**Kick-off: sprue picker for small injection presses**

Our customers build and equip horizontal injection presses of 50 to 150 t. They want a pneumatic swing-arm sprue picker that they can bolt on, wire up and sell with the press. It takes the sprue from the open mould and drops it beside the machine. We plan 400 a year. It is a low-priced product, so cost decides between solutions that both work. Processes and suppliers are open.

**Work**
- Payload 1 kg. Sprues are up to 12 mm thick.
- Speeds: 1.5 m/s down and up, 0.5 m/s when pulling the sprue off, 120°/s for the swing.
- It must drop to either side, with a swing that can be set from 55° to 90°, and turn the sprue a quarter turn for narrow chutes.

**Fit on the press**
- It stands on top of the fixed platen, on M10 threads in two rows 136 mm apart. In each row the second and third threads lie 50 and 80 mm behind the first.
- It must grip 340 mm below the platen's top and 350 mm ahead of the front threads, then pull back 100 mm.
- Raised, it must clear the platen's top by 130 mm. Cranes leave 1,500 mm above the platen.

**Supply and surroundings**
- Air at 5 bar, at times 7. Mains 230 V, single phase, 30 W.
- Warm halls with oil mist and plastic dust.

**Safety and service**
- The arm must not fall when air or power fails.
- The press may close only with the arm out of the mould.
- A setter must be able to move the picker aside for a mould change without unbolting it.
- Wearing parts should be catalogue items that a machine builder can buy anywhere.

**Delivery**
- Each picker comes on a wheeled stand for showing and setting up, with the platen's threads. Together they weigh less than 60 kg and pass an 800 mm door.

**Design reasoning**

## What the fast arm does to everything behind it

I estimate arm, wrist, gripper and sprue at 5.7 kg. At 1.5 m/s they carry ½ × 5.7 × 1.5² = 6.4 J. Stopped in 15 mm, that would be 430 N on average, and I take the peak as twice that, 860 N. It acts 487 mm ahead of the swivel axis and 540 mm above the platen, sideways when the arm lies level. This case, not the payload's 10 N, sizes frame, shaft and foot. The arm's 40 mm absorbers stay below it: 6.4 J / 40 mm = 160 N on average, and 160 + 56 + 157 = 373 N on the downstroke, where weight and cylinder push on. The cylinder's share, even at 7 bar, closes within the carriage and spares the frame.

## Layout choices

| Choice | Taken | Alternative, and why it loses |
|---|---|---|
| Sideways travel | The whole arm swings on one shaft | A traverse beam needs about 0.9 m on each side to drop as far out as the arm's 923 mm reach, with its own guides |
| Arm | One stage, 550 mm stroke | Two stages save about 275 mm of height, but one stage stands 1,296 mm above the platen and already fits |
| Arm cylinder | 20 mm bore: 132 N up, 76 N left for acceleration, full speed in 84 mm | 16 mm bore leaves 30 N and needs 210 mm |
| Swing drive | Cylinder and slotted crank | A rack on the same 32 mm bore needs a pinion of 27 N·m / 402 N = 67 mm radius |
| Kick frame | Two rods and two beams | Rods alone sag 1.9 mm under 430 N |

## One slot sets both side and angle

The swing cylinder has a 32 mm bore and 120 mm stroke. Its rod end is clamped in a crank slot that is an arc of 282 mm about the cylinder's tail pivot, so moving the pin never shifts the arm's home position. At 20.5° from the slot's middle the swing is 51°; at 6° it is 90°. The other half of the slot serves the other side.

Level, the cylinder pushes 402 N on a 74 mm lever: 30 N·m at 5 bar, or 26 N·m when it pulls the arm back. Swinging out with the arm fully extended and laden asks for about 5.7 kg × 9.81 × 0.48 m = 27 N·m. That margin is thin. In the normal cycle the arm is drawn up before it swings, but it then runs out to drop the sprue, and when level the cylinder must hold the same 27 N·m. The moving parts must be weighed before release; above 30 N·m the cylinder needs a larger bore.

The 35 mm shaft runs in two 6007 bearings, 110 mm apart. The stop's peak and the frame's weight add up to at most about 430 N·m at the front bearing: 100 MPa in the shaft and 4.9 kN on the bearing, against about 10 kN static.

## Keeping the kick frame straight

The carriage runs on four ball bushes on 20 mm rods, 156 mm apart. Channel beams join the swing head to the end plate and cut the 1.9 mm to about 0.5 mm. The bushes share the 860 N peak at about 215 N each; they are rated 882 N.

The kick cylinder sits at the front, so its full piston area, 157 N at 5 bar, pulls toward the fixed platen. The grip slips sooner: along a thin sprue friction holds 111 N, on a 12 mm one less than half. The buyer must say what pull the sprues need. A stop clamped on one rod sets the stroke.

## An arm that must not fall

The laden arm sinks at 56 N / 264 mm² = 2.1 bar. A spring of 60 to 70 N throws a pin under the raised arm between 3 and 2.5 bar, so the lock acts before the arm can sink, as long as the upstroke absorber's spring presses with less than 10 N. Pilot-operated check valves hold the arm in mid-stroke, and hold the swing.

Both strokes end on 40 mm absorbers: the downstroke because gravity and the cylinder push on, the upstroke because a 15 mm one would ask 75 N of the gripped sprue, and twice that at the peak.

Two relays in series permit mould closing. One hangs directly on the arm-up and swing-out switches, the other on the controller and stop relay.

## Turning and gripping

A 16 mm rack piston gives 100 N on a 9 mm pinion radius: 0.9 N·m through 90°.

The gripper's 20 mm piston spreads the jaw tails through toggle links. Shut, the links stand 18° from level and give each jaw 9.2 N·m, or 278 N at the sprue. Links at 45° would give 3.8 N·m. A collar stops the piston 3 mm past shut, before the links come into line.

## Holding on to the platen

Six M10 bolts at 40 N·m clamp with about 20 kN each. The peak asks 860 × 0.43 = 370 N·m of yaw; friction at 0.15 holds about 1,360.

Above the foot, a ratchet lever clamps a 90° swivel and a sprung pin locks its home position. There the peak asks 860 × 0.487 = 420 N·m; what the lever and the 6 mm pin hold has yet to be worked out.

## Materials and processes at 400 a year

| Pieces | Material | Process and what it asks |
|---|---|---|
| Pedestal, body, swing head, crank, carriage | A356 | Sand cast: 1.2° draft, 2 to 3 mm stock on most machined faces |
| Beams, arm profile | 6063-T6 | Extruded: constant section, tube ways included |
| End plate, cylinder bar, wrist housing, gripper body | 6061-T6 | Milled: no tooling |
| Swing shaft, wrist spindle, rack, swivel stud, rod extensions | C45 | Turned |
| Gripper piston, jaw posts | Stainless 303 | Turned |
| Stops, jaws | Cast steel | Investment cast; the stop jaw's thick back is fed by a riser |
| Boxes, straps, brackets | DC01, S235 | Laser cut, mostly bent |
| Stand | S235 | Sawn tube, welded |

The cylinders for swing, kick, arm and drop lock, absorbers, rail, bushes, bearings, valves, drag chain and power supply are bought.

Cutting leaves sharp edges. All those within a hand's reach are deburred, which adds bench time.

## Tubes that follow four movements

Tubes and leads leave the valve roof in a 28 mm conduit long enough for the full swing to either side. Those for wrist and gripper continue in a drag chain and run down inside the arm. The kick cylinder's two tubes hang in a free loop. The roof carries the gland, the bulkhead elbow and the grommet, and the other tubes leave below, so the valve hood comes off with no tube on it. Holes in it reach the check valves' bleed buttons.

## Assembly and service

Pedestal, swivel and body are joined on the bench and bolted down. Shaft, bearings, crank and swing cylinder follow. The kick frame is built complete, then clamped on the shaft. The arm enters its rail blocks from below, and the arm cylinder with its rod extension, the arm stop and the lock go on. Valves, control box and tubing come last. Both check blocks are bled before anyone adjusts a stop.

## Check against the brief

The stand's screw feet, named below, are not in the model yet. They hold up its release, and so do the check of the upstroke absorber's spring, the makers' answer on strokes, the buyer's on spares and pull, the swing's moment, the swivel's hold and the weak spots that must go.

| Target | Verdict |
|---|---|
| 1 kg payload | To be tested: on a thin sprue friction at 0.2 gives 111 N. A 15 mm stop would ask 75 N on average and 150 N at the peak; the 40 mm absorbers ask 1 kg × 1.5² / (2 × 0.04) = 28 N, or 56 N at the peak, and the downstroke adds 10 N of weight. A 12 mm sprue gets less than half of the 111 N and relies on the jaws' vee |
| 12 mm sprues | Met: jaws open about 17 mm at the gripping point |
| Three speeds | To be tested with throttles set |
| 55° to 90°, either side | Met: 51° to 90° |
| Quarter turn | Met: 90° |
| Grip 340 mm down, 350 mm ahead | Met: 383 and 386 mm |
| 100 mm pull | Met: 120 mm |
| 130 mm clear when raised | Met: 155 mm |
| 1,500 mm headroom | Met: 1,296 mm |
| Platen's M10 threads | Met: slots 136 mm apart, at 50 and 80 mm |
| Air up to 7 bar, oil mist, dust | To be tested |
| 30 W | To be tested: coils take 8 W of a 30 W supply |
| No falling arm | To be tested: the upstroke absorber's return spring presses the raised arm down; whether it stays below 0.25 N/mm² × 264 mm² − 56 N = 10 N has to be checked, or the arm can sink before the lock acts. Creep in mid-stroke is to be tested too |
| Press interlock | Planned in the circuit; to be tested on a press |
| Moved aside for mould changes | Met: lever, pin and 90° |
| Catalogue wearing parts | Partly missed: the swing cylinder needs ordered options, and the wrist's rack and pinion and the gripper's moving parts are our own. Stock rods end 26 mm short for the kick and 113 mm short for the arm, so both carry screwed-on extensions, the arm's in a 15 mm hole through the carriage; makers must be asked whether they stock strokes of 120 and 550 mm. For the rest, will the buyer take spares from us, or pay for heavier catalogue units and a stronger swing drive to carry them? |
| 60 kg with stand | 51 kg estimated; to be weighed |
| 800 mm door | Met: about 700 mm with castors turned outward and the arm upright |
| Low price | Not costed; the parts must be priced at 400 a year |

A weak spot I accept:
- Four foot bolts lie under the flange and are tightened from the side.

Weak spots that must go:
- The washers' lands have little stock and may not clean up on a low casting. The pattern's foot must be thicker there.
- With the full arm stroke, the carriage must stay within 270 mm of its outer end, or the chain hanger meets the swing head. It needs a 12 mm sleeve behind the kick stop, which is not in the model yet.
- Rocking on the castors at full speed is untested, and the stand could tip. It needs fold-out screw feet beyond the castors, proved at full speed before release. Their reach and hinges have to be worked out; they add to the 51 kg and must fold in far enough for the 800 mm door.

design.py (build123d, millimetres) builds the pieces and their assembly, and ends with product, the parts list, where each made piece names the folder of its shop programs. Part 1 of 5:

FILE: design.py
"""Pneumatic swing-arm sprue picker on its display stand: swivel, swing, kick, arm, wrist and gripper."""
import math
from collections import namedtuple
from functools import cache

from build123d import *


ORIGIN, X, Y, Z = Vector(0, 0, 0), Vector(1, 0, 0), Vector(0, 1, 0), Vector(0, 0, 1)
LOW = (Align.CENTER, Align.CENTER, Align.MIN)
CUT, KEEP = Mode.SUBTRACT, Mode.INTERSECT
SIDES = (-1, 1)
PITCH = {3: 0.5, 4: 0.7, 5: 0.8, 6: 1, 8: 1.25, 10: 1.5, 16: 2}  # ISO metric coarse
CLEAR = {3: 3.4, 4: 4.5, 5: 5.5, 6: 6.6, 8: 9, 10: 11}  # ISO 273 medium
CAP_HEAD = {3: 5.5, 4: 7, 5: 8.5, 6: 10, 8: 13, 10: 16}  # ISO 4762
KEY_SIZE = {3: 2.5, 4: 3, 5: 4, 6: 5, 8: 6, 10: 8}
BUTTON_HEAD = {3: 5.7, 4: 7.6, 5: 9.5, 6: 10.5, 8: 14}  # ISO 7380
DRAFT, STOCK, LEAD_IN = 1.2, 2, 0.5  # castings: degrees, machining stock; chamfer of seats
SHEET, SKIN = 2, 1.5  # brackets, covers
DOWEL_GRIP, RING_GRIP = 0.02, 0.01  # holes for pressed dowels, and N7 seats of bearings, lie so far under size
NOSE_THREAD, ABSORBER_THREAD, FINE = 22, 14, 1.5  # ISO 6432 nose M22 x 1.5; absorbers M14 x 1.5
SHOULDER_D, SHOULDER_HEAD, SHOULDER_TIP = 10, 16, 13  # ISO 7379
POST_THREAD, TIE = 8, (3.6, 1.2)  # threads of standoffs; section of a cable tie

# A drilled hole. pitch: tapped; head, sink: its counterbore; fit: reamed or bored H7; blind: it ends in the metal.
Bore = namedtuple("Bore", "at along d depth pitch head sink fit blind", defaults=(0, 0, 0, False, False))


def tapped(at, along, d, depth, pitch=0, blind=True):
    return Bore(Vector(at), along, d, depth, pitch or PITCH[d], blind=blind)


def clear(at, along, d, depth, sink=0):
    return Bore(Vector(at), along, CLEAR[d], depth, head=CAP_HEAD[d] + 1 if sink else 0, sink=sink)


def plain(at, along, d, depth, fit=False, blind=False):
    return Bore(Vector(at), along, d, depth, fit=fit, blind=blind)


def polar(r, degrees):
    return r * math.cos(math.radians(degrees)), r * math.sin(math.radians(degrees))


# ---- Axes
SWIVEL_MAX, SWING_MAX, SWING_STROKE, KICK_STROKE, ARM_STROKE, WRIST_TURN, JAW_OPEN = 90, 90, 120, 120, 550, 90, 15
SEAT_Z, AXIS_HEIGHT = 595, 540  # the foot above the floor, the swing axis above the foot
AXIS_Z = SEAT_Z + AXIS_HEIGHT
ARM_Y = -474  # the arm's front face, kicked out

# ---- Stand
STAND_AT = (-16, -55)
STAND_W, SEAT_W, TUBE, LEG_TUBE, TUBE_WALL, TUBE_R, VENT = 600, 210, 40, 35, 2, 3, 4
SEAT_T, PAD_L, PAD_W, PAD_T = 12, 84, 74, 10
CASTOR_D, CASTOR_W, CASTOR_H, CASTOR_PLATE, CASTOR_BOLTS, CASTOR_TRAIL, CASTOR_HUB, CASTOR_T = 75, 25, 100, (77, 67), (61.5, 51.5), 30, 32, 2.5
FRAME_Z = CASTOR_H + PAD_T
LEG_RUN, LEG_RISE = (STAND_W - SEAT_W) / 2, SEAT_Z - SEAT_T - 2 * TUBE - FRAME_Z
LEG_LENGTH = math.hypot(LEG_RUN, LEG_RUN, LEG_RISE)
LEG_MITRE = math.degrees(math.atan2(LEG_RUN, LEG_RISE))
RAIL_VENT = [plain((0, TUBE / 2, 0), -Y, VENT, TUBE_WALL + 1)]  # lets the air out in welding
LEG_VENT = [plain((LEG_TUBE / 2, 0, LEG_LENGTH - 50), -X, VENT, TUBE_WALL + 1)]
PAD_HOLES = [tapped((a * CASTOR_BOLTS[0] / 2, b * CASTOR_BOLTS[1] / 2, 0), Z, 8, PAD_T, blind=False) for a in SIDES for b in SIDES]

# ---- Pedestal and swivel (z from the foot's underside)
FOOT_X, FOOT_FRONT, FOOT_CORNER, FOOT_REAR, FOOT_T = 84, -120, 14, 56, 14
SLOT_X, SLOT_Y, SLOT_L, SLOT_W, SLOT_SEAT = 68, (-101, -51, -21), 19, CLEAR[10], 13  # six slots for M10 platen bolts
FOOT_SLOTS = [(s * SLOT_X, y) for s in SIDES for y in SLOT_Y]  # each has its bolt, on the stand as on the platen
THICK_WASHER, SPOT_W = (10.5, 25, 4), 26  # DIN 7349
FOOT_LOCK_WASHER = (10.2, 16, 2.5)  # DIN 7980; without it a right-hand bolt would bottom on the seat rail
LAND_X, LAND_R = SLOT_X - (SLOT_L - SLOT_W + SPOT_W) / 2, 50  # a level land takes the draft off under each row of washers: its inner edge and its run-out
SEAT_HOLES = [tapped((x - STAND_AT[0], y - STAND_AT[1], SEAT_T), -Z, 10, SEAT_T, blind=False) for x, y in (*FOOT_SLOTS, (-90, SLOT_Y[1]))]
POST_X, POST_FRONT, POST_CORNER, POST_REAR, PEDESTAL_H, WALL = 50, -62, -48, 54, 123, 6
FLANGE_R, FLANGE_X, FLANGE_REAR, FLANGE_T, BAND_T = 88, 74, 59, 16, 12
FLARE = (12, 40)  # of the post under its flange: out and up
PILOT_D, STUD_HEAD, STUD_HEAD_H, STUD_THREAD, STUD_TIP = 25, 36, 8, 16, 22  # the stud draws the body down on the swivel plate
STUD_FLATS, STUD_SLOT = 20, (36, 20.2)  # its flats stand in a slot of the pedestal, so that it cannot turn
HEAD_SEAT, WASHER_SEAT, RING_FACE = 19, 14, (100, 0.5)  # metal left between milled faces under its head and over its washer; the body bears outside this relief
LEVER_L, LEVER_SEAT, LEVER_WASHER, LEVER_AT, LEVER_TURN = 148, 10, (17, 40, 6), 112, 48  # the ratchet lever, its washer to DIN 7349, and a stroke of it
WINDOW_X, LEVER_WINDOW = 38, (32, 90)  # the lever comes out at the pedestal's back
STOP_PIN_R, STOP_PIN_AT, STOP_PIN_D, STOP_PIN_L, STOP_PIN_SEAT, ARC_W = 58, 225, 10, 28, 18, 14
SWIVEL_OVER = 1  # the slot runs on past home, so that the index pin always finds its hole
INDEX_Y, INDEX_D, INDEX_LIFT, INDEX_THREAD, INDEX_L, INDEX_PAD = -76, 6, 7, 12, 24, (26, 9)
BAND_SCREWS = [clear((a * 22, b * 30, BAND_T), -Z, 6, BAND_T, sink=6.6) for a in SIDES for b in SIDES]
BAND_FITS = [plain((0, 0, BAND_T), -Z, PILOT_D, BAND_T, fit=True), plain((0, INDEX_Y, BAND_T), -Z, INDEX_D, BAND_T, fit=True)]
PEDESTAL_HOLES = [tapped((h.at.X, h.at.Y, PEDESTAL_H), -Z, 6, FLANGE_T + 2, blind=False) for h in BAND_SCREWS]
WASHER_SPOT = [plain((0, 0, PEDESTAL_H - FLANGE_T - STOCK), Z, LEVER_WASHER[1] + 2, FLANGE_T + STOCK - WASHER_SEAT, blind=True)]

# ---- Body (origin on the swing axis)
BODY_X, BODY_FRONT, BODY_REAR, BODY_CHAMFER = 54, -64, 56, 11
BODY_FOOT = PEDESTAL_H + BAND_T - AXIS_HEIGHT
BODY_FLOOR = BODY_FOOT + 22
NOSE_D, NOSE_R, NOSE_Y, TAIL_Y, BOSS_D, BOSS_Y = 100, 8, -74, 58, 78, (-48, 30)
GUSSET_Y, GUSSET_T, GUSSET_H, GUSSET_TOE, FOOT_RIB = (-42, 0, 38), 9, 20, 66, 6
WINDOW_Z = (-342, -246)  # the swivel stud goes in here
SWING_BEARING, SWING_RACEWAY = (35, 62, 14), 1.5  # 6007-2RS, and the depth of its raceway
BEARING_Y = (NOSE_Y + 2, TAIL_Y - 6 - SWING_BEARING[2])  # the front one floats in its H7 seat; the rear one lies between two circlips
CLIP_T, CLIP_GROOVE, CLIP_ROOT, CORE_D = 2, 2.15, 65, 54  # DIN 472, 62 x 2
CLIP_Y = (BEARING_Y[1] - CLIP_T, BEARING_Y[1] + SWING_BEARING[2])
CLIP_GROOVES = (CLIP_Y[0] - 0.05, CLIP_Y[1] + CLIP_T + 0.05 - CLIP_GROOVE)  # 0.1 of end play
SHIP_X = -43  # the shipping bolt locks the swing here
PIVOT, PIVOT_SUNK, PIVOT_SCREW_L, PIVOT_BOSS, PIVOT_BOSS_Y = Vector(0, 80, -363), 21, 50, 26, 22  # tail of the swing cylinder

# ---- Control box, on the body's right
STRAP_Y, STRAP_W, STRAP_TOP, STRAP_ENDS = 32, 14, -24, (-345, -300)
BOX_X, BOX_Y, BOX_Z, BOX_R = (BODY_X + SHEET, 98), 45.5, (-290, -41), 4  # inside the cover
BOX_FLOOR = BOX_X[0] + SHEET
BOX_SCREWS = [clear((BOX_FLOOR, y, z), -X, 5, SHEET) for y, z in ((-STRAP_Y, -54), (STRAP_Y, -54), (STRAP_Y, -259))]
STRAP_SCREWS = [clear((BOX_X[0], y, z), -X, 5, SHEET) for y, z in ((-STRAP_Y, STRAP_TOP - 8), (-STRAP_Y, STRAP_ENDS[0] + 9), (STRAP_Y, STRAP_TOP - 8))]
LID_POSTS = [(7, -52), (36, -87)]
LIP_Z, LIP_H, NUT_HOLE = (-275, -110), 20, 5.4  # the lip takes two clinch nuts M4
LID_SCREWS = [plain((BOX_X[0] + 13, BOX_Y, z), -Y, NUT_HOLE, SHEET) for z in (LIP_Z[0] + 15, LIP_Z[1] - 15)]
ROCKER_AT, ROCKER_CUT = (-18, -71), (22, 28.5)
LAMP_AT, LAMP_HOLE, LAMP_L, LAMP_BEZEL, RESET_AT = (30, -116), 16.2, 18, 7, (24, -68)
LOUVRE_AT, LOUVRE, LOUVRE_PITCH = (-13, -118), (30, 3.2), 8
# The open-frame supply has its mains end to the front, 6 or more from all metal, and a plug at each end that is put on from the open side
SUPPLY_SIZE, SUPPLY_AT, SUPPLY_HOLES, SUPPLY_PLUG, SUPPLY_PIN = (76.2, 50.8, 25), (2, -226), (69.9, 44.5), (7, 12, 18), 3.96
BOARD_SIZE, BOARD_Z, BOARD_T, BOARD_POST, BOARD_HOLES = (80, 100), -144, 1.6, 8, (72, 92)
BOARD_X = BOX_X[0] + BOARD_POST
INLET_AT, INLET_CUT = (80, -25), (27.5, 32)  # IEC 60320 C14 in the box's floor, where its plug hangs clear of the swing cylinder; 25 is free behind its tabs
# GX sockets in the box's floor: place, thread, pins on the circle and inside it, length before and behind the panel, the nut's flats
Socket = namedtuple("Socket", "at d ring middle front back flats")
PENDANT_SOCKET, PRESS_SOCKET = Socket((72, 33), 16, 7, 1, 11.5, 12, 18), Socket((85, 9), 20, 9, 3, 13, 13.5, 23)
BOX_WAY, VALVE_WAY, WAY_D, GROMMET = (12, -74), (12, -46), 27, (15, 20, 25)  # cable ways through the body, and their grommets: bore, hole, lips

# ---- Valves and air unit, on the body's left
CHASSIS_X = -BODY_X - SHEET
CHASSIS_Y = (-70, 54)
EAR = [(-120, 51), (-160, 6), (-160, -170), (-120, -214)]
HOOD = [(CHASSIS_X - 3, 36), (-114, 36), (-157.5, 11), (-157.5, -169), (-124, -206)]  # its outer face
HOOD_SEAM, SEAM_GAP = -4, 1  # the roof above the seam is welded between the ears and takes the piping; the hood below it comes off alone
HOOD_POST, HOOD_POSTS = 100, [(-40, -30), (42, -30), (42, -130)]
GLAND_Y, GLAND_THREAD, GLAND_BORE, GLAND_H, CONDUIT_D = 22, 27, 23, 40, 28
MANIFOLD, MANIFOLD_Y, MANIFOLD_Z, VALVE_PITCH, VALVE_H, VALVE_PORTS = (20, 56, 138), -6, -132, 16, 24, (-9, 9)
STATIONS = ("lock", "air", "swing", "grip", "wrist", "kick", "arm")  # the lock's valve lies before the one that lets the air in to the others, or dumps it
VALVE_Z = {job: MANIFOLD_Z + (k - (len(STATIONS) - 1) / 2) * VALVE_PITCH for k, job in enumerate(STATIONS)}
CHECKED, BLEED_Y, BLEED_HOLE = ("swing", "arm"), 21, 10  # a hole in the hood lies over each bleed button of the check blocks: a key goes in, a finger does not
MANIFOLD_SCREWS = [(MANIFOLD_Y + s * 20, MANIFOLD_Z + s * (MANIFOLD[2] / 2 - 6)) for s in SIDES]
BULKHEAD_AT, BULKHEAD_THREAD, LOOP_Y = Vector(-94, 0, HOOD[0][1]), 12, -38  # the drop lock's tube is led over the hood, where it is unplugged to try the lock
TUBE_GROMMET = (5, 8, 11)
EAR_SCREW = [clear((-68, CHASSIS_Y[0], -141), Y, 4, SHEET)]
REGULATOR_AT, REGULATOR_SCREWS = Vector(-104, 24, -310), [(13, -272), (35, -272)]

BODY_SIDE_HOLES = [
    *[tapped((BODY_X, h.at.Y, h.at.Z), -X, 5, WALL + 1, blind=False) for h in BOX_SCREWS + STRAP_SCREWS],
    *[tapped((-BODY_X, y, z), X, d, WALL + 3, blind=False) for d, places in ((6, HOOD_POSTS), (4, MANIFOLD_SCREWS), (5, REGULATOR_SCREWS)) for y, z in places],
    plain((BODY_X, *BOX_WAY), -X, WAY_D, WALL + 1), plain((-BODY_X, *VALVE_WAY), X, WAY_D, WALL + 1)]
BODY_FOOT_HOLES = [plain(Z * (BODY_FOOT + RING_FACE[1]), Z, PILOT_D, 23, fit=True), tapped((0, INDEX_Y, BODY_FOOT), Z, INDEX_THREAD, FLANGE_T + INDEX_PAD[1] + 0.5, FINE, blind=False),
                   plain((*polar(STOP_PIN_R, STOP_PIN_AT), BODY_FOOT), Z, STOP_PIN_D - DOWEL_GRIP, STOP_PIN_SEAT, fit=True, blind=True), plain((69, -45, BODY_FOOT), Z, 4, FLANGE_T + 1)]
PIVOT_SEAT, PIVOT_THREAD = [plain((0, FLANGE_REAR, PIVOT.Z), -Y, SHOULDER_D, PIVOT_SUNK, fit=True, blind=True)], [tapped((0, FLANGE_REAR - PIVOT_SUNK, PIVOT.Z), -Y, 8, FLANGE_REAR - PIVOT_SUNK - PIVOT_BOSS_Y, blind=False)]
SWING_SEAT = [plain((0, NOSE_Y, 0), Y, SWING_BEARING[1], TAIL_Y - NOSE_Y, fit=True)]
BODY_FRONT_HOLES = [tapped((SHIP_X, NOSE_Y, 0), Y, 8, 10)]

# ---- Swing shaft, head and crank (y along the swing axis; x across the kick frame, z along the arm)
HEAD_Y, HEAD_FRONT, HEAD_WEB, HEAD_RIB, HUB_FRONT, HUB_D, HUB_REAR_D = -78, -128, -110, (-124, 22), -141, 52, 68
SHAFT_D, SHOULDER_OUT, TAIL_D, TAIL_FROM, SHAFT_END = SWING_BEARING[0], 42, 30, 68, 115
HEAD_KEY, CRANK_KEY = (10, 8, 50, -108), (8, 7, 45, 91.5)  # DIN 6885 A: width, height, length, place; each lies opposite its hub's slit
KEY_RISE = 3  # above the shaft
HEAD_LUG, CRANK_LUG = Vector(0, -107, -39), Vector(0, 94, 31)  # a screw draws each hub's slit shut here
LUG_X, LUG_OVER, LUG_SEAT, HUB_SLIT = 21, 13, 12, 2
CRANK_HUB_D, CRANK_Y, CRANK_FACE = 60, (100, SHAFT_END), 102
# The swing ends on the cushioned caps of its cylinder, whose rod end is clamped in a slot of the crank. The slot is an arc about the cylinder's pivot,
# so the arm's home stays put while the pin's place sets the swing's side and size: 51 degrees at an end, 90 at WIDE_ANGLE from the middle.
TRACK_R, TRACK_ANGLE, WIDE_ANGLE, TRACK_W, TRACK_LAND, TRACK_RIM = 282, 20.5, 6, 14, 28, 40
SHAFT_NUT, SPACER_D, SPACER_L = (52, 9), 16, 13  # KMK 7
BALL_D, BALL_W, ROD_END_H, ROD_END_THREAD, ROD_END_PITCH = 19.05, 14, 43, 20, 1.25  # ISO 8139, M10 x 1.25
CRANK_BORE = [plain((0, TAIL_FROM, 0), Y, TAIL_D, SHAFT_END - TAIL_FROM, fit=True)]
HEAD_SET = [tapped((0, -100, HUB_REAR_D / 2 + 1), -Z, 8, 18, blind=False)]


def radial(degrees):
    c, s = polar(1, degrees)
    return Vector(c, 0, s)


def on_track(degrees, y=0):
    """The crank pin's place in the slot, so far from the middle."""
    return Vector(0, y, PIVOT.Z) + radial(90 - degrees) * TRACK_R


def swing_reach(degrees):
    """How far the cylinder's stroke swings the arm, with the pin so far from the middle of the slot."""
    pin, out = on_track(degrees), TRACK_R + SWING_STROKE
    return math.degrees(math.acos((pin.length**2 + PIVOT.Z**2 - out**2) / (-2 * pin.length * PIVOT.Z))) - pin.get_angle(-Z)


def lug_holes(lug):
    """The clearance hole with its counterbore, and the thread beyond the slit."""
    return [clear(lug + X * LUG_X, -X, 8, LUG_X, sink=LUG_X - LUG_SEAT), tapped(lug - X * HUB_SLIT / 2, -X, 8, LUG_X - HUB_SLIT / 2, blind=False)]


SWING = swing_reach(TRACK_ANGLE)

# ---- Kick frame
ROD_X, ROD_D, ROD_Y, ROD_THREAD = 78, 20, (-588, -106), 22
PLATE_Y, PLATE_LIP = (-607, -582), 7
BEAM_X, BEAM_KNEE, BEAM_OUT, BEAM_H, BEAM_FACE, BEAM_WALL = 105, 120, 129, 25, 10, 3
BEAM_Y = (PLATE_Y[0] + PLATE_LIP, HEAD_Y)
BEAM_NORMAL = Vector(BEAM_H - BEAM_FACE, 0, BEAM_OUT - BEAM_KNEE).normalized()  # of its upper slope
BEAM_SCREWS = [clear(((BEAM_KNEE + BEAM_OUT) / 2, y, s * (BEAM_H + BEAM_FACE) / 2), Vector(-BEAM_NORMAL.X, 0, -s * BEAM_NORMAL.Z), 5, BEAM_WALL + 1) for y in (-591, -119, -88) for s in SIDES]
SADDLE_X, SADDLE_Z, BELLY_X, BELLY_Z = 39, -16, 50, -35
BAR_Y, BAR_T, BAR_X, BAR_H, BAR_SCREW_X, SLIT = -580, 12, 101, 21, 94.5, 3
KICK_ABSORBER_X, TUBE_WAY, REAR_ABSORBER_Z = 30, (-27, 8), -37
KICK_STOP_T, KICK_STOP_R, KICK_STOP_EAR = 14, 17, 10


def slope_x(z, inset):
    """Where the beam's slope, moved in by inset, stands at the height z."""
    return BEAM_KNEE + ((BEAM_H - z) * BEAM_NORMAL.Z - inset) / BEAM_NORMAL.X


def slope_z(x, inset):
    return BEAM_H - ((x - BEAM_KNEE) * BEAM_NORMAL.X + inset) / BEAM_NORMAL.Z


def tongue(gap, inset=BEAM_WALL):
    """The upper corners of what lies inside a beam: on its slopes, and gap clear of its other walls."""
    z, x = BEAM_H - BEAM_WALL - gap, BEAM_OUT - BEAM_WALL - gap
    return [(slope_x(z, inset), z), (x, slope_z(x, inset))]


def beam_threads(screws):
    return [tapped(((p := h.at + h.along * BEAM_WALL).X * s, p.Y, p.Z), Vector(h.along.X * s, 0, h.along.Z), 5, 11) for h in screws for s in SIDES]


BEAM_SECTION = [(BEAM_X, BEAM_H), (BEAM_KNEE, BEAM_H), (BEAM_OUT, BEAM_FACE)]
BEAM_SECTION = BEAM_SECTION + [(x, -z) for x, z in BEAM_SECTION[::-1]] + [(x, -z) for x, z in [(BEAM_X, BEAM_H - BEAM_WALL), *tongue(0)]] + [*tongue(0)[::-1], (BEAM_X, BEAM_H - BEAM_WALL)]
HEAD_FITS = [plain((0, HUB_FRONT, 0), Y, SHAFT_D, HEAD_Y - HUB_FRONT, fit=True), *[plain((s * ROD_X, HEAD_FRONT, 0), Y, ROD_D, ROD_Y[1] - HEAD_FRONT, fit=True, blind=True) for s in SIDES]]
HEAD_SCREWS = [clear((s * ROD_X, HEAD_Y, 0), -Y, 10, HEAD_Y - ROD_Y[1] + 1, sink=14) for s in SIDES]
HEAD_SHIP = [clear((SHIP_X, HEAD_Y, 0), -Y, 8, HEAD_Y - HEAD_RIB[0] + 1)]
HEAD_THREADS, PLATE_THREADS = beam_threads(BEAM_SCREWS[2:]), beam_threads(BEAM_SCREWS[:2])
PLATE_FITS = [plain((s * ROD_X, PLATE_Y[1], 0), -Y, ROD_D, PLATE_Y[1] - ROD_Y[0], fit=True, blind=True) for s in SIDES]
PLATE_SCREWS = [clear((s * ROD_X, PLATE_Y[0], 0), Y, 10, ROD_Y[0] - PLATE_Y[0] + 1, sink=11) for s in SIDES]
BAR_HOLES = [*[plain((s * ROD_X, 0, 0), Y, ROD_D, BAR_T, fit=True) for s in SIDES], tapped((0, 0, 0), Y, NOSE_THREAD, BAR_T, FINE, blind=False),
             tapped((KICK_ABSORBER_X, 0, 0), Y, ABSORBER_THREAD, BAR_T, FINE, blind=False), plain((TUBE_WAY[0], 0, TUBE_WAY[1]), Y, 16, BAR_T)]
BAR_SCREWS = [clear((s * BAR_SCREW_X, BAR_T / 2, BAR_H), -Z, 6, BAR_H) for s in SIDES]
BAR_THREADS = [tapped((s * BAR_SCREW_X, BAR_T / 2, -SLIT / 2), -Z, 6, BAR_H - SLIT / 2, blind=False) for s in SIDES]
KICK_STOP_HOLES = [plain((0, 0, 0), Y, ROD_D, KICK_STOP_T, fit=True), clear((-20, KICK_STOP_T / 2, KICK_STOP_EAR), -Z, 6, KICK_STOP_EAR), tapped((-20, KICK_STOP_T / 2, -SLIT / 2), -Z, 6, KICK_STOP_EAR - SLIT / 2, blind=False)]

# ---- Carriage and arm (y from the arm's front face)
RAIL_X, RAIL_W, RAIL_H, RAIL_Z, RAIL_PITCH, RAIL_SINK = -5, 15, 15, (-122, 750), 60, 5.3  # profile rail 15
RAIL_HOLES_Z = [730 - k * RAIL_PITCH for k in range(15)]
BLOCK_Z, BLOCK_H, BLOCK_W, BLOCK_L, BLOCK_PITCH = (46, -34), 28, 34, 61.4, 26
ARM_W, ARM_D, ARM_WALL, ARM_Z, ARM_PORT_X, ARM_PORT_D = 44, 25, 2.5, (-124, 755), 16.5, 4.2
ARM_SLOTS, ARM_SLOT = (495, -82), (20, 60)  # the tubes run down inside
TOWER_X, TOWER_FRONT, TOWER_Z, WING_Y, WING_X = (-31, 21), -43, (-66, 76), (-25, 14), (-77, 66)
POCKET_W, ROOM_W, ROOM_Y = 38, 48, -3
HOUSING, HOUSING_Y, BUSH_D, BUSH_L, LUG_T = 44, (-58, 42), 32, 42, 12  # ball bushes LM20
KICK_BOSS_Y, CYLINDER_AT, CYLINDER_SEAT, NOTCH_X, POST_TOP, ABSORBER_AT = -50, (-46, -11), 45, (-61.5, -30.5), 68, (41, -8)
# The arm cylinder is drawn down on a pack of DIN 988 shims, 0.3 to 1.7 thick: each 0.1 turns its ports by 24 degrees, until the lower one faces the back within 12
NOSE_L, NOSE_SHIM = 20, (NOSE_THREAD, 30, 1)
SHIM_SEAT = CYLINDER_SEAT - NOSE_SHIM[2]
PAD_Z = (44, -51)  # the milled pads on the right wing begin here
NUT_ROOM_Z = (PAD_Z[1] - 1, -18)  # room for the rear absorber's nut; the lower pad runs out into it
PEEP_W, PEEP_Y, PEEPS = 12, ABSORBER_AT[1] - 4, [(63, 22), (-56, 16)]  # each window's place and length; the lower is cut short, to leave its absorber 2 d of whole thread
# Two screw-eye ties hold the drop lock's tube and two leads down in the groove between kick boss and bush housing, behind the face that the absorber strikes
LOCK_BUNDLE, EYE, EYE_HEAD, EYE_PLACES = 7.4, (4.4, 8.8, 1.8), (4.6, 6.4), [(59.5, 29, 25), (57.5, -36, 0)]  # each eye: x, z and its turn
EYE_REACH, EYE_OFF = LOCK_BUNDLE / 2 + EYE_HEAD[0] + EYE[1] / 2, (LOCK_BUNDLE + TIE[1] + EYE_HEAD[1]) / 2  # from the bundle's middle to the screw, and to the wall
EYE_THREADS = [tapped((x, WING_Y[0], z), Y, 4, 8) for x, z, _ in EYE_PLACES]
KEEPER_OFF = 15
CONDUIT_AT, CONDUIT_T = (-104, -16), 3
BLOCK_SCREWS = [clear((RAIL_X + a * BLOCK_PITCH / 2, TOWER_FRONT, z + b * BLOCK_PITCH / 2), Y, 4, -BLOCK_H - TOWER_FRONT + 1, sink=7) for z in BLOCK_Z for a in SIDES for b in SIDES]
BUSH_BORES = [plain((s * ROD_X, HOUSING_Y[1], 0), -Y, BUSH_D, HOUSING_Y[1] - HOUSING_Y[0], fit=True) for s in SIDES]
KEEPERS = [tapped((s * (ROD_X - KEEPER_OFF), y, KEEPER_OFF), way, 5, 10) for y, way in zip(HOUSING_Y, (Y, -Y)) for s in SIDES]
KICK_ROD_HOLE = [tapped((0, KICK_BOSS_Y, 0), Y, 8, -BLOCK_H - KICK_BOSS_Y + 1, blind=False)]
LUG_HOLE = [tapped((ROD_X, WING_Y[1] + LUG_T, REAR_ABSORBER_Z), -Y, ABSORBER_THREAD, LUG_T, FINE, blind=False)]
CONDUIT_SCREWS = [tapped((-69, y, POST_TOP), -Z, 5, 11) for y in (-16, 4)]
CARRIAGE_TOP_HOLES = [tapped((*CYLINDER_AT, SHIM_SEAT), -Z, NOSE_THREAD, NOSE_L + 2, FINE), plain((*CYLINDER_AT, SHIM_SEAT), -Z, 15, SHIM_SEAT + HOUSING / 2 + 2),
                      tapped((*ABSORBER_AT, TOWER_Z[1]), -Z, ABSORBER_THREAD, 68, FINE), *CONDUIT_SCREWS]
CARRIAGE_LOW_HOLES = [tapped((*ABSORBER_AT, TOWER_Z[0]), Z, ABSORBER_THREAD, 58, FINE)]
CHAIN_PLATE_SCREWS = [tapped((WING_X[1], y, 64), -X, 5, 11) for y in (-14, 5)]
LOCK_PLATE_SCREWS = [tapped((WING_X[1], y, -58.5), -X, 5, 11) for y in (-14, 5)]

# Air cylinders: bore, outside, length, stroke, rod, nose, nose length, rod's reach from the shoulder, front port from the shoulder, its side, the rod's thread and its pitch, the air cushions' length
Air = namedtuple("Air", "bore outside length stroke rod nose nose_l reach port side tip pitch cushion", defaults=(1, 8, PITCH[8], 0))
JOINT_L, PORT_D, PORT_PITCH, PORT_DEEP, TAIL_PORT = 24, 9.73, 0.907, 5, 10  # floating joint; ports G 1/8
STOCK_REACH, TIP_L = 44, 22  # of a catalogue cylinder's rod; extensions make up what the arm's and the kick's lack
ARM_CYLINDER = Air(20, 26, 610, ARM_STROKE, 8, NOSE_THREAD, NOSE_L, STOCK_REACH, 11, -1)
KICK_CYLINDER = Air(20, 26, 201, KICK_STROKE, 8, NOSE_THREAD, NOSE_L, STOCK_REACH, 19)
EXTENSION_D, EXTENSION_FLATS, EXTENSION_GRIP, EXTENSION_TIP = 12, 10, 16, 19  # the rod goes in so deep; their own M8 end is so long
EXTENSION_AT = STOCK_REACH - EXTENSION_GRIP  # from the cylinder's shoulder
ARM_EXTENSION = CYLINDER_SEAT - ARM_Z[0] - JOINT_L / 2 - EXTENSION_TIP - EXTENSION_AT
KICK_EXTENSION = ARM_Y + KICK_BOSS_Y + 14 - BAR_Y - EXTENSION_TIP - EXTENSION_AT
SWING_CYLINDER = Air(32, 35, 76 + SWING_STROKE, SWING_STROKE, 12, 24, 14, STOCK_REACH, 10, 1, 10, ROD_END_PITCH, 25)  # long cushions take 2.9 J; the laden swing brings 2.1 J at full speed
TAIL_EYE, TAIL_EYE_W = 15, 15.8  # eye to tip: 135 and the stroke
# Shock absorbers: body length, stroke, cap diameter, cap length
Damper = namedtuple("Damper", "length stroke cap cap_l")
LONG_DAMPER, SHORT_DAMPER, DAMPER_NECK = Damper(80, 40, 18, 20), Damper(76, 15, 15, 16), 4
LONG_DAMPER_Z, REAR_DAMPER_Y = 90, 30  # where their bodies end

ARM_STOP_Z, ARM_STOP_H, ARM_STOP_Y, TONGUE_T, JAW_GAP, JAW_W, HEEL = 371, 32, (-29, -3), 8, 2, 17, 3
WAIST_Y, WAIST = -9.5, (1.5, 2)  # the rail's ball groove: its place, floor and depth
ARM_STOP_SCREWS = [clear((JAW_W, -19.5, s * 10), -X, 5, JAW_W) for s in SIDES]
STOP_JAW_THREADS = [tapped((-JAW_GAP / 2, h.at.Y, h.at.Z), -X, 5, JAW_W - JAW_GAP / 2, blind=False) for h in ARM_STOP_SCREWS]

# Drag chain, its channel and brackets
CHAIN_PITCH, CHAIN_H, CHAIN_Y, CHAIN_SIDE, CHAIN_END_L = 32, 22, (28, 66), 4, 40
CHAIN_BEND, CHAIN_STUD, CHAIN_FOOT, CHAIN_SCREW_OFF, CHAIN_SCREW_Y = 52, 6, 3, 29, 7
TIE_PEG, TIE_PEG_OFF, TIE_PEG_L = 4, 7.5, 14  # the tubes are tied to a peg on each end bracket
CHANNEL_X, CHANNEL_Z, CHANNEL_D, CHAIN_PLATE_T = 124, (112, 290), 24, 4
CHANNEL_Y = (CHAIN_Y[0] - 2 - SHEET, CHAIN_Y[1] + 2 + SHEET)
CHAIN_PINS = [(CHANNEL_X - SHEET - CHAIN_H / 2, 206)]
CHAIN_HEADINGS = [90] * 3 + [92] * 12 + [102, 137, 168, 218, 256, 270, 270]
for heading in CHAIN_HEADINGS:
    CHAIN_PINS.append(tuple(a + b for a, b in zip(CHAIN_PINS[-1], polar(CHAIN_PITCH, heading))))
HANGER_X = CHAIN_PINS[-1][0] + CHAIN_H / 2
CHAIN_SCREWS = [(sum(CHAIN_Y) / 2 + s * CHAIN_SCREW_Y, CHAIN_PINS[0][1] - CHAIN_SCREW_OFF) for s in SIDES]
HANGER_SCREWS = [(sum(CHAIN_Y) / 2 + s * CHAIN_SCREW_Y, CHAIN_PINS[-1][1] - CHAIN_SCREW_OFF) for s in SIDES]
HANGER_Z, HANGER_KNEE = (540, 655), 588
HANGER_THREADS = [tapped((RAIL_X - ARM_PORT_X, ARM_D, z), -Y, 4, 7) for z in (550, 576)]
ARM_RAIL_THREADS = [tapped((RAIL_X, 0, z), Y, 4, 9, blind=False) for z in RAIL_HOLES_Z]
ARM_END_THREADS = [tapped((RAIL_X + s * ARM_PORT_X, ARM_D / 2, ARM_Z[0]), Z, 5, 15) for s in SIDES]

# Arm end plate and drop lock
END_X, END_Y, END_T, FLAG_AT = (-58, 60), (-27, 27), 8, (54, 12)
END_Z = ARM_Z[0] - END_T
LOCK_AT, LOCK_SIDE, LOCK_L, LOCK_PIN, LOCK_STROKE, LOCK_T, LOCK_PITCH = (-13, END_Z - 7), 34, 58, 10, 10, 4, 24
LOCK_X = WING_X[1] + LOCK_T
LOCK_PORT_Z = 17  # the air comes in at the pin's end, ahead of the piston, and draws the pin against its spring
LOCK_GROOVE, LOCK_GROOVE_AT, LOCK_SWITCH_Z = (4, 3), (7, 14.7), (26, 46)  # round sensor grooves: size, mouth, place; the switch lies over the drawn piston
LOCK_SCREWS = [(LOCK_AT[0] + s * LOCK_PITCH / 2, LOCK_AT[1] + s * LOCK_PITCH / 2) for s in SIDES]
SENSOR_Z, SENSOR_SCREWS = -111, [(-18, -106), (-18, -116)]

# ---- Wrist and gripper (x and y from the wrist's axis)
TOOL_Y = -13
WRIST_X, WRIST_Y, WRIST_Z, WRIST_KNEE = 36, (-19, 31), (-189, -155), (-15, -170)
CHEEK_X, CHEEK_Y, CHEEK_SCREW_X, TURRET_D, TURRET_TOP = 22, (-10, 18), 29, 30, -140  # the turret between the cheeks holds the upper bearing
WRIST_BORE, MODULE, PINION_TEETH, PINION_W, BACKLASH, RACK_OFF = 16, 1, 18, 12, 0.08, 5
PINION_R = MODULE * PINION_TEETH / 2
PISTON_Y, PISTON_Z = PINION_R + RACK_OFF, -171.5
RACK_STROKE = PINION_R * math.radians(WRIST_TURN)
STOP_TIP, RACK_FLAT, RACK_GAPS, RACK_SEAL_X = 1, 17, 9, 24.5
RACK_PHASE = math.pi * MODULE / 4
RACK_L = 2 * (WRIST_X - STOP_TIP) - RACK_STROKE
WRIST_BEARING, WRIST_SHOULDER = (12, 24, 6), 14.5  # 6901
WRIST_SPAN = (PISTON_Z - WRIST_BORE / 2 - 0.1, TURRET_TOP - 2.5 - WRIST_BEARING[2])  # between the bearings
WRIST_CLIP, WRIST_CLIP_ROOT, WRIST_LIP = 1.2, 25.2, 21  # DIN 472, 24 x 1.2
WRIST_MOUTH, SEAL_LEAD = 17.2, 30  # a cone leads each piston's seal into its bore
WRIST_CAP_T, WRIST_CAP_SCREWS = 4, [(-13, -161), (-10, -182), (26, -160), (26, -183)]
WRIST_PORT_Y, WRIST_STOP_Y = PISTON_Y - 4.5, PISTON_Y + 4.5
SEAL_DEPTH, CAP_SEAL_D, LID_SEAL_D = 1.2, 20.2, 24.2  # seats of O-rings 17 x 1.5 and 21 x 1.5
CLAMP_Z, LID_Z, SPINDLE_END, SPINDLE_FLAT, CLAMP_SCREW_X, UPSTAND_Y = (-204, -192), -212, -208, 5, 13, 4
GRIP_X, GRIP_Y, GRIP_END, FORK_END, FORK_Y, FORK_GAP, FORK_TOP = 19, 14, -283, -294, 12, 6, -273
GRIP_BORE, GRIP_FLOOR, GRIP_ROD, GRIP_PISTON, ROD_SEAL_Z, LID_SCREW_X = 20, -265, 8, (-257, -247), -269, 15.5
GRIP_COLLAR_D, GRIP_OVER = 12, 3  # the piston's collar lands on the floor so far past shut, before the links come into line and the seal reaches the lower port
RELIEF_D, RELIEF_Z = 21, -232  # the piston's seal passes the upper port without touching it
GROOVE_X, GROOVE, GRIP_PORTS_Z, FLUTE_Y, FLUTE = 11.5, (4, 3), (-228, -261), 8, (2, 0.5)
SIDE_X, SIDE_KNEE, SIDE_END, SIDE_TIP = 21, -330, -351, 11
JAW_PIVOT, JAW_TAIL, JAW_TIP, JAW_T, JAW_WIDE, TAIL_T, POST_D, POST_Z = (7, -340), (17, 32), -45, 6, 23.6, 6, 5, -328
JAW_GRIP, NOTCH, TOOTH, JAW_RIB = JAW_TIP + 12, (9, 2.5), (2.5, 1.2, 0.3), 1.5  # a vee holds thick sprues: width, depth; the teeth: pitch, depth, land
LINK_L, LINK_W, CROSS_X, CROSS_THREAD, PIN_D, PIN_L = 21, 7, 4, 7.5, 3, 10
TAIL_AT = (JAW_PIVOT[0] + JAW_TAIL[0], JAW_PIVOT[1] + JAW_TAIL[1])
CROSS_Z = TAIL_AT[1] + math.sqrt(LINK_L**2 - (TAIL_AT[0] - CROSS_X) ** 2)
TAIL_OPEN = Vector(*JAW_PIVOT) + Vector(*JAW_TAIL).rotate(Axis.Z, JAW_OPEN)
GRIP_STROKE = TAIL_OPEN.Y + math.sqrt(LINK_L**2 - (TAIL_OPEN.X - CROSS_X) ** 2) - CROSS_Z
CROSS_TOP = FORK_TOP - CROSS_Z - GRIP_STROKE  # the cross head meets the body when the jaws are open
SIDE_SCREWS = [(s * 9, -289) for s in SIDES]
SIDE_POSTS = [(0, POST_Z), *[(s * JAW_PIVOT[0], JAW_PIVOT[1]) for s in SIDES]]

END_HOLES = [tapped((*CYLINDER_AT, ARM_Z[0]), -Z, 8, END_T, blind=False), tapped((*ABSORBER_AT, ARM_Z[0]), -Z, 8, END_T, blind=False), tapped((*FLAG_AT, ARM_Z[0]), -Z, 6, END_T, blind=False),
             *[clear((s * CHEEK_SCREW_X, TOOL_Y, ARM_Z[0]), -Z, 6, END_T) for s in SIDES], *[clear((h.at.X, h.at.Y, ARM_Z[0]), -Z, 5, END_T) for h in ARM_END_THREADS]]
CHEEK_THREADS = [tapped((s * CHEEK_SCREW_X, 0, END_Z), -Z, 6, 14) for s in SIDES]
CHEEK_HOLE = [plain((WRIST_X, 8, END_Z - 8), -X, 3, 5, blind=True)]
WRIST_CYLINDER = [plain((WRIST_X, PISTON_Y, PISTON_Z), -X, WRIST_BORE, 2 * WRIST_X, fit=True)]
WRIST_END_THREADS = [tapped((s * WRIST_X, y, z), X * -s, 3, 7) for s in SIDES for y, z in WRIST_CAP_SCREWS]
WRIST_SEAT = [plain((0, 0, WRIST_Z[0]), Z, WRIST_BEARING[1] - RING_GRIP, WRIST_SPAN[1] + WRIST_BEARING[2] - WRIST_Z[0], fit=True, blind=True), plain((0, 0, WRIST_Z[0]), Z, WRIST_LIP, TURRET_TOP - WRIST_Z[0])]
WRIST_CLIP_Z = WRIST_SPAN[0] - WRIST_BEARING[2]
WRIST_CAP_HOLES = [tapped((WRIST_CAP_T, WRIST_PORT_Y, PISTON_Z), -X, 5, WRIST_CAP_T, blind=False), tapped((WRIST_CAP_T, WRIST_STOP_Y, PISTON_Z), -X, 4, WRIST_CAP_T, blind=False)]
LID_SEAT = [plain((0, 0, CLAMP_Z[1]), -Z, WRIST_BEARING[0], CLAMP_Z[1] - SPINDLE_END, fit=True, blind=True)]
LID_HOLES = [clear((s * LID_SCREW_X, 0, CLAMP_Z[0]), -Z, 3, CLAMP_Z[0] - LID_Z) for s in SIDES]
LID_THREADS = [tapped((s * CLAMP_SCREW_X, GRIP_Y, sum(CLAMP_Z) / 2), -Y, 4, GRIP_Y - UPSTAND_Y, blind=False) for s in SIDES]
CLAMP_SCREWS = [clear((s * CLAMP_SCREW_X, -GRIP_Y, sum(CLAMP_Z) / 2), Y, 4, GRIP_Y - SPINDLE_FLAT, sink=4.4) for s in SIDES]
GRIP_BORES = [plain((0, 0, LID_Z), -Z, GRIP_BORE, LID_Z - GRIP_FLOOR, fit=True, blind=True), *[tapped((s * LID_SCREW_X, 0, LID_Z), -Z, 3, 6) for s in SIDES]]
GRIP_SWITCH_THREAD = [tapped((-GROOVE_X, GROOVE[1] - GRIP_Y, GRIP_PISTON[1] - 7), Y, 3, 5)]
GRIP_SPARE_THREADS = [tapped((GROOVE_X, GROOVE[1] - GRIP_Y, z), Y, 3, 5) for z in (-236, -254)]  # for a second switch
GRIP_GUIDE = [plain((0, 0, GRIP_FLOOR), -Z, GRIP_ROD, GRIP_FLOOR - FORK_TOP, fit=True)]
GRIP_PORTS = [tapped((-GRIP_X, 0, z), X, 5, GRIP_X - GRIP_BORE / 2 + 1, blind=False) for z in GRIP_PORTS_Z]
FORK_THREADS = [tapped((x, s * FORK_Y, z), Y * -s, 3, FORK_Y - FORK_GAP, blind=False) for s in SIDES for x, z in SIDE_SCREWS]
CROSS_HOLES = [tapped((0, 0, CROSS_TOP), -Z, 4, CROSS_THREAD + 1), *[plain((s * CROSS_X, -TAIL_T / 2, 0), Y, PIN_D + 0.1, TAIL_T) for s in SIDES]]
JAW_HOLES = [plain((0, -JAW_WIDE / 2, 0), Y, POST_D, JAW_WIDE, fit=True), plain((JAW_TAIL[0], -TAIL_T / 2, JAW_TAIL[1]), Y, PIN_D + 0.1, TAIL_T)]
LINK_HOLES = [plain((x, 0, SHEET), -Z, PIN_D - DOWEL_GRIP, SHEET, fit=True) for x in (0, LINK_L)]


# ---- Features that many pieces share; each works on the part that is being built
def block(xs, ys, zs, mode=Mode.ADD):
    with Locations((min(xs), min(ys), min(zs))):
        Box(*(max(v) - min(v) for v in (xs, ys, zs)), align=(Align.MIN,) * 3, mode=mode)

def barrel(at, along, d, length, mode=Mode.ADD):
    with Locations(Plane(at, z_dir=along)):
        Cylinder(d / 2, length, align=LOW, mode=mode)


def hexagon(at, along, flats, length, mode=Mode.ADD):
    with BuildSketch(Plane(at, z_dir=along)) as section:
        RegularPolygon(flats / 2, 6, major_radius=False)
    extrude(section.sketch, amount=length, mode=mode)


def lead_in(at, along, d):
    with Locations(Plane(at, z_dir=along)):
        Cone(d / 2 + LEAD_IN, d / 2 - LEAD_IN, 2 * LEAD_IN, align=LOW, mode=CUT)


def drill(holes):
    for h in holes:
        barrel(h.at, h.along, h.d, h.depth, CUT)
        if h.pitch and h.blind:
            barrel(h.at, h.along, h.d - h.pitch, h.depth + 3 * h.pitch, CUT)
        if h.head:
            barrel(h.at, h.along, h.head, h.sink, CUT)
        if h.fit and h.d >= 16:
            lead_in(h.at, h.along, h.d)


def seal_lead(at, along, d):
    """The cone from a mouth of diameter d into a piston's bore."""
    with Locations(Plane(at, z_dir=along)):
        Cone(d / 2, d / 2 - 1, 1 / math.tan(math.radians(SEAL_LEAD)), align=LOW, mode=CUT)


def front(y):
    """The plane at y, sketched in x and z; its normal is -y."""
    return Plane.XZ.offset(-y)


def shape(plane, points, radius=0):
    """A polygon with rounded corners; a third number on a point is that corner's own radius."""
    with BuildSketch() as outline:
        Polygon(*[p[:2] for p in points], align=None)
        for p in points:
            if r := p[2] if len(p) > 2 else radius:
                fillet(outline.vertices().sort_by_distance((*p[:2], 0))[0], r)
    face = outline.sketch.face()
    return plane * (face if face.normal_at().Z > 0 else -face)


def both_sides(half):
    """An outline from its right half."""
    return half + [(-p[0], *p[1:]) for p in half[::-1] if p[0]]


def rectangle(us, vs):
    return [(us[0], vs[0]), (us[1], vs[0]), (us[1], vs[1]), (us[0], vs[1])]


def turned(profile, axis=Axis.Z):
    """Revolves a profile of (radius, place along the axis)."""
    revolve(shape(Plane.XY if axis == Axis.Y else Plane.XZ, profile), axis)


def fold(centre, a, b, width, radius, thickness):
    """A square bend about centre, from the direction a to b, running width along a x b."""
    with BuildSketch(Plane(centre, x_dir=a, z_dir=a.cross(b))) as bend:
        Circle(radius + thickness)
        Circle(radius, mode=CUT)
        Rectangle(radius + thickness, radius + thickness, align=(Align.MIN, Align.MIN), mode=KEEP)
    extrude(bend.sketch, amount=width)


def drafted(outline, reach=120, mode=Mode.ADD):
    """Draws an outline out to both sides of the mould's parting."""
    extrude(outline, amount=reach, both=True, taper=DRAFT, mode=mode)


# ---- Stand: square tube, MIG welded
def square_tube(plane, side, start, end):
    with BuildSketch(plane.offset(start)) as section:
        RectangleRounded(side, side, TUBE_R)
        RectangleRounded(side - 2 * TUBE_WALL, side - 2 * TUBE_WALL, TUBE_R - TUBE_WALL, mode=CUT)
    extrude(section.sketch, amount=end - start)


def mitred_rail(length):
    with BuildPart() as rail:
        square_tube(Plane.YZ, TUBE, -length / 2, length / 2)
        for s in SIDES:
            split(bisect_by=Plane((s * (length - TUBE) / 2, 0, 0), z_dir=(-s, -1, 0)))
        drill(RAIL_VENT)
    return rail.part


def make_stand_rail():
    return mitred_rail(STAND_W)


def make_seat_rail():
    return mitred_rail(SEAT_W)


def make_stand_leg():
    level = Vector(-LEG_RUN, -LEG_RUN, LEG_RISE)
    with BuildPart() as leg:
        square_tube(Plane.XY, LEG_TUBE, -LEG_TUBE, LEG_LENGTH + LEG_TUBE)
        split(bisect_by=Plane((0, 0, 0), z_dir=level))
        split(bisect_by=Plane((0, 0, LEG_LENGTH), z_dir=-level))
        drill(LEG_VENT)
    return leg.part


def make_seat_plate():
    with BuildPart() as plate:
        with BuildSketch():
            RectangleRounded(SEAT_W, SEAT_W, TUBE_R)
        extrude(amount=SEAT_T)
        drill(SEAT_HOLES)
    return plate.part


def make_castor_pad():
    with BuildPart() as pad:
        with BuildSketch():
            RectangleRounded(PAD_L, PAD_W, TUBE_R)
        extrude(amount=PAD_T)
        drill(PAD_HOLES)
    return pad.part


# ---- Pedestal and body: sand castings, parted at x = 0
def flange_plan(z, rear=FLANGE_R):
    with BuildSketch(Plane.XY.offset(z)) as plan:
        Circle(FLANGE_R)
        Polygon(*both_sides([(0, -FLANGE_R - 1), (FLANGE_X, -FLANGE_R - 1), (FLANGE_X, rear - FLANGE_X * math.tan(math.radians(DRAFT))), (0, rear)]), align=None, mode=KEEP)
    return plan.sketch


def blend(plan, z, size):
    """The cove round a post, where it stands on a flange at z."""
    loft([plan(z - 1, -size), plan(z + 0.4 * size, -0.3 * size), plan(z + 1.5 * size, 0.3)])


def cast_slab(plan, z0, z1):
    """A flange or foot: its plan, thinning from the parting outward."""
    with BuildPart() as slab:
        extrude(plan, amount=z1 - z0, dir=Z)
        drafted(shape(Plane.YZ, rectangle((-200, 200), (z0, z1))), mode=KEEP)
    return slab.part


def post_plan(z, inset):
    x, lean = POST_X - inset, POST_X * math.tan(math.radians(DRAFT))
    with BuildSketch(Plane.XY.offset(z)) as plan:
        with BuildLine():
            ThreePointArc((-x, POST_CORNER + inset), (0, POST_FRONT + inset), (x, POST_CORNER + inset))
            Polyline((x, POST_CORNER + inset), (x, POST_REAR - inset - lean), (0, POST_REAR - inset), (-x, POST_REAR - inset - lean), (-x, POST_CORNER + inset))
        make_face()
        fillet([v for v in plan.vertices() if abs(v.X) > 1], 12 - inset)
    return plan.sketch


def window(y, levels):
    return shape(front(y), rectangle((-WINDOW_X, WINDOW_X), levels), 10)


def pedestal_core(foot_print=STOCK + 2, window_print=0):
    with BuildPart() as core:
        extrude(post_plan(-foot_print, WALL), amount=PEDESTAL_H - FLANGE_T + foot_print, dir=Z)
        fillet(core.faces().sort_by(Axis.Z)[-1].edges(), 4)
        extrude(window(POST_REAR - 3 * WALL, LEVER_WINDOW), amount=3 * WALL + FLANGE_REAR - POST_REAR + window_print, dir=Y)
    return core.part


def pedestal_pattern():
    raw = STOCK + 1
    lean = FOOT_X * math.tan(math.radians(DRAFT))
    foot = both_sides([(0, FOOT_FRONT - lean, 0), (FOOT_X, FOOT_FRONT), (FOOT_X, FOOT_CORNER), (POST_X + 4, FOOT_REAR), (0, FOOT_REAR + lean, 0)])
    with BuildPart() as pattern:
        add(cast_slab(shape(Plane.XY.offset(-raw), foot, 10), -raw, FOOT_T + 1))
        extrude(post_plan(FOOT_T - 4, 0), amount=PEDESTAL_H - FOOT_T, dir=Z)
        blend(post_plan, FOOT_T, 3)
        with BuildPart(mode=Mode.PRIVATE) as flare:
            loft([post_plan(PEDESTAL_H - FLANGE_T - FLARE[1], 0.5), post_plan(PEDESTAL_H - FLANGE_T + 2, -FLARE[0])])
            extrude(flange_plan(0, FLANGE_REAR - 1), amount=PEDESTAL_H, dir=Z, mode=KEEP)
        add(flare.part)
        add(cast_slab(flange_plan(PEDESTAL_H - FLANGE_T - 1, FLANGE_REAR), PEDESTAL_H - FLANGE_T - 1, PEDESTAL_H + raw))
        drafted(shape(Plane.YZ, [(POST_FRONT + 4, FOOT_T - 2), (POST_FRONT - 30, FOOT_T - 2), (POST_FRONT + 4, FOOT_T + 36)]), FOOT_RIB / 2)
    return pattern.part


def make_pedestal():
    with BuildPart() as pedestal:
        add(pedestal_pattern())
        add(pedestal_core(), mode=CUT)
        block((-200, 200), (-200, 200), (0, PEDESTAL_H), KEEP)
        with BuildSketch():
            with Locations(*FOOT_SLOTS):
                SlotOverall(SLOT_L, SLOT_W)
        extrude(amount=FOOT_T + 2, mode=CUT)
        with BuildSketch(Plane.XY.offset(SLOT_SEAT)):  # lands for the bolts' washers
            with Locations(*[(s * (LAND_X + LAND_R), (SLOT_Y[0] + SLOT_Y[-1]) / 2) for s in SIDES]):
                SlotCenterToCenter(SLOT_Y[-1] - SLOT_Y[0], 2 * LAND_R, rotation=90)
        extrude(amount=5, mode=CUT)
        with BuildSketch(Plane.XY.offset(PEDESTAL_H)):
            SlotOverall(*STUD_SLOT)
        extrude(amount=-FLANGE_T, mode=CUT)
        drill(PEDESTAL_HOLES + WASHER_SPOT)
    return pedestal.part


def make_swivel_plate():
    spare = math.degrees((ARC_W - STOP_PIN_D) / 2 / STOP_PIN_R)  # the pin meets the slot's ends
    with BuildPart() as plate:
        with BuildSketch():
            Circle(FLANGE_R)
            Polygon(*rectangle((-FLANGE_X, FLANGE_X), (-FLANGE_R - 1, FLANGE_REAR)), align=None, mode=KEEP)
            with BuildLine(mode=Mode.PRIVATE) as track:
                CenterArc((0, 0), STOP_PIN_R, STOP_PIN_AT - SWIVEL_MAX + spare, SWIVEL_MAX + SWIVEL_OVER - 2 * spare)
            SlotArc(track.edge(), ARC_W, mode=CUT)
        extrude(amount=BAND_T)
        drill(BAND_SCREWS + BAND_FITS)
    return plate.part


FLATS_Z = (2 - WASHER_SEAT, 2)  # the pilot ends short of the washer


def stud_profile():
    """From the pedestal's top: the head lies on the body's floor, the thread hangs under the pedestal's flange."""
    seat, neck, end = BAND_T + HEAD_SEAT, FLATS_Z[0], -WASHER_SEAT - LEVER_WASHER[2] - STUD_TIP
    r, root, run = STUD_THREAD / 2, STUD_THREAD / 2 - 1.5, PILOT_D / 2 - 0.03
    return [(0, end), (root, end), (r, end + 1.5), (r, neck - 4), (root, neck - 4), (root, neck), (run - 1, neck), (run, neck + 1),
            (run, seat - 2), (run - 0.5, seat - 2), (run - 0.5, seat), (STUD_HEAD / 2, seat), (STUD_HEAD / 2, seat + STUD_HEAD_H), (0, seat + STUD_HEAD_H)]


def make_swivel_stud():
    with BuildPart() as stud:
        turned(stud_profile())
        for s in SIDES:
            block((-PILOT_D, PILOT_D), (s * STUD_FLATS / 2, s * PILOT_D), FLATS_Z, CUT)
    return stud.part


def column_corners(inset):
    x, c, lean = BODY_X - inset, BODY_CHAMFER - 0.6 * inset, BODY_X * math.tan(math.radians(DRAFT))
    y0, y1 = BODY_FRONT + inset, BODY_REAR - inset
    return [(0, y0, 0), (x - c, y0 + lean), (x, y0 + c), (x, y1 - c), (x - c, y1 - lean), (0, y1, 0)]


def column_plan(z, inset):
    return shape(Plane.XY.offset(z), both_sides(column_corners(inset)), 8 - inset / 2)


def column(inset, foot):
    """The body's column and barrel, moved in by inset."""
    with BuildPart() as post:
        extrude(column_plan(foot, inset), amount=-foot, dir=Z)
        revolve(shape(Plane.XY, column_corners(inset), 8 - inset / 2), Axis.Y, -180)
    return post.part


def body_core(prints=0):
    with BuildPart() as core:
        add(column(WALL, BODY_FLOOR))
        fillet(core.faces().sort_by(Axis.Z)[0].edges(), 3)
        barrel((0, BODY_FRONT, 0), Y, BOSS_D, BOSS_Y[0] - BODY_FRONT, CUT)
        barrel((0, BOSS_Y[1], 0), Y, BOSS_D + 22, BODY_REAR - BOSS_Y[1], CUT)
        barrel((0, NOSE_Y - 4 - prints, 0), Y, CORE_D, TAIL_Y - NOSE_Y + 8 + 2 * prints)
        extrude(window(BODY_REAR - 2 * WALL, WINDOW_Z), amount=2 * WALL + 1 + prints, dir=Y)
        with BuildSketch(front(PIVOT_BOSS_Y)):  # the boss of the cylinder's pivot stands on the floor
            with Locations((0, BODY_FLOOR)):
                SlotCenterToCenter(2 * (PIVOT.Z - BODY_FLOOR), PIVOT_BOSS, rotation=90)
        extrude(amount=PIVOT_BOSS_Y - BODY_REAR, mode=CUT)
    return core.part


def body_pattern():
    raw, top = STOCK + 1, BODY_FOOT + FLANGE_T
    with BuildPart() as ends:
        barrel((0, NOSE_Y - raw, 0), Y, NOSE_D, TAIL_Y - NOSE_Y + 2 * raw)
        fillet(ends.edges().sort_by(Axis.Y)[0], NOSE_R)
        barrel((0, BODY_REAR - 12, PIVOT.Z), Y, PIVOT_BOSS, 20)
        drafted(shape(Plane.YZ, rectangle((NOSE_Y - raw, TAIL_Y + raw), (BODY_FOOT, 60))), mode=KEEP)
    with BuildPart() as pattern:
        add(column(0, top - 4))
        add(cast_slab(flange_plan(BODY_FOOT - raw, FLANGE_REAR + raw), BODY_FOOT - raw, top))
        blend(column_plan, top - 0.5, 4)
        add(ends.part)
        pad = [(BODY_FRONT + 4, top - 3, 0), (INDEX_Y - 10.5, top - 3, 0), (INDEX_Y - 10.5, top + INDEX_PAD[1]), (BODY_FRONT + 4, top + INDEX_PAD[1], 0)]
        drafted(shape(Plane.YZ, pad, 2), INDEX_PAD[0] / 2)
        for y in GUSSET_Y:
            with BuildPart(mode=Mode.PRIVATE) as gusset:
                extrude(shape(front(y), both_sides([(GUSSET_TOE + 1, top - 3), (BODY_X - 2, top + GUSSET_H)])), amount=GUSSET_T, both=True)
                drafted(shape(Plane.YZ, rectangle((y - GUSSET_T / 2 - 1, y + GUSSET_T / 2 + 1), (top - 20, top + 40))), mode=KEEP)
            add(gusset.part)
    return pattern.part


def make_body():
    with BuildPart() as body:
        add(body_pattern())
        add(body_core(), mode=CUT)
        block((-100, 100), (NOSE_Y, NOSE_Y - 10), (-60, 60), CUT)
        block((-100, 100), (TAIL_Y, TAIL_Y + 10), (-60, 60), CUT)
        block((-100, 100), (FLANGE_REAR, FLANGE_REAR + 10), (BODY_FOOT - 10, PIVOT.Z + PIVOT_BOSS), CUT)
        block((-100, 100), (-100, 100), (BODY_FOOT - 10, BODY_FOOT), CUT)
        drill(SWING_SEAT)
        lead_in((0, TAIL_Y, 0), -Y, SWING_BEARING[1])
        for y in CLIP_GROOVES:
            barrel((0, y, 0), Y, CLIP_ROOT, CLIP_GROOVE, CUT)
        barrel(Z * BODY_FOOT, Z, *RING_FACE, CUT)
        barrel(Z * (BODY_FOOT + HEAD_SEAT), Z, STUD_HEAD + 2, STUD_HEAD_H, CUT)
        drill(BODY_SIDE_HOLES + BODY_FOOT_HOLES + PIVOT_SEAT + PIVOT_THREAD + BODY_FRONT_HOLES)
    return body.part


# ---- Swing
def shaft_profile():
    slip, seat, tail = SHAFT_D / 2 - 0.015, SHAFT_D / 2 + 0.005, TAIL_D / 2 - 0.015  # g6 in the hubs, k5 in the bearings
    near, far = BEARING_Y[0] + SWING_BEARING[2], BEARING_Y[1] + SWING_BEARING[2]
    return [(0, HUB_FRONT), (slip - 0.5, HUB_FRONT), (slip, HUB_FRONT + 0.5), (slip, BEARING_Y[0] - 2), (seat, BEARING_Y[0] - 1), (seat, near), (SHOULDER_OUT / 2, near),
            (SHOULDER_OUT / 2, BEARING_Y[1]), (seat, BEARING_Y[1]), (seat, far + 1), (SHAFT_D / 2, far + 2), (SHAFT_D / 2, TAIL_FROM - 1), (SHAFT_D / 2 - 1, TAIL_FROM),
            (tail, TAIL_FROM), (tail, SHAFT_END - 1), (tail - 1, SHAFT_END), (0, SHAFT_END)]


KEYWAYS = [(HEAD_KEY, SHAFT_D, 1), (CRANK_KEY, TAIL_D, -1)]  # key, the shaft there, above or below


def make_swing_shaft():
    with BuildPart() as shaft:
        turned(shaft_profile(), Axis.Y)
        for (w, h, length, y), d, s in KEYWAYS:
            with BuildSketch(Plane.XY.offset(s * (d / 2 + KEY_RISE - h))):
                with Locations((0, y)):
                    SlotOverall(length, w, rotation=90)
            extrude(amount=s * h, mode=CUT)
    return shaft.part


def cast_lug(lug, rear, face):
    s = math.copysign(1, lug.Z)
    extrude(shape(front(rear), both_sides([(LUG_X, s * 10, 0), (LUG_X, lug.Z + s * LUG_OVER, 7)])), amount=rear - face, taper=DRAFT)
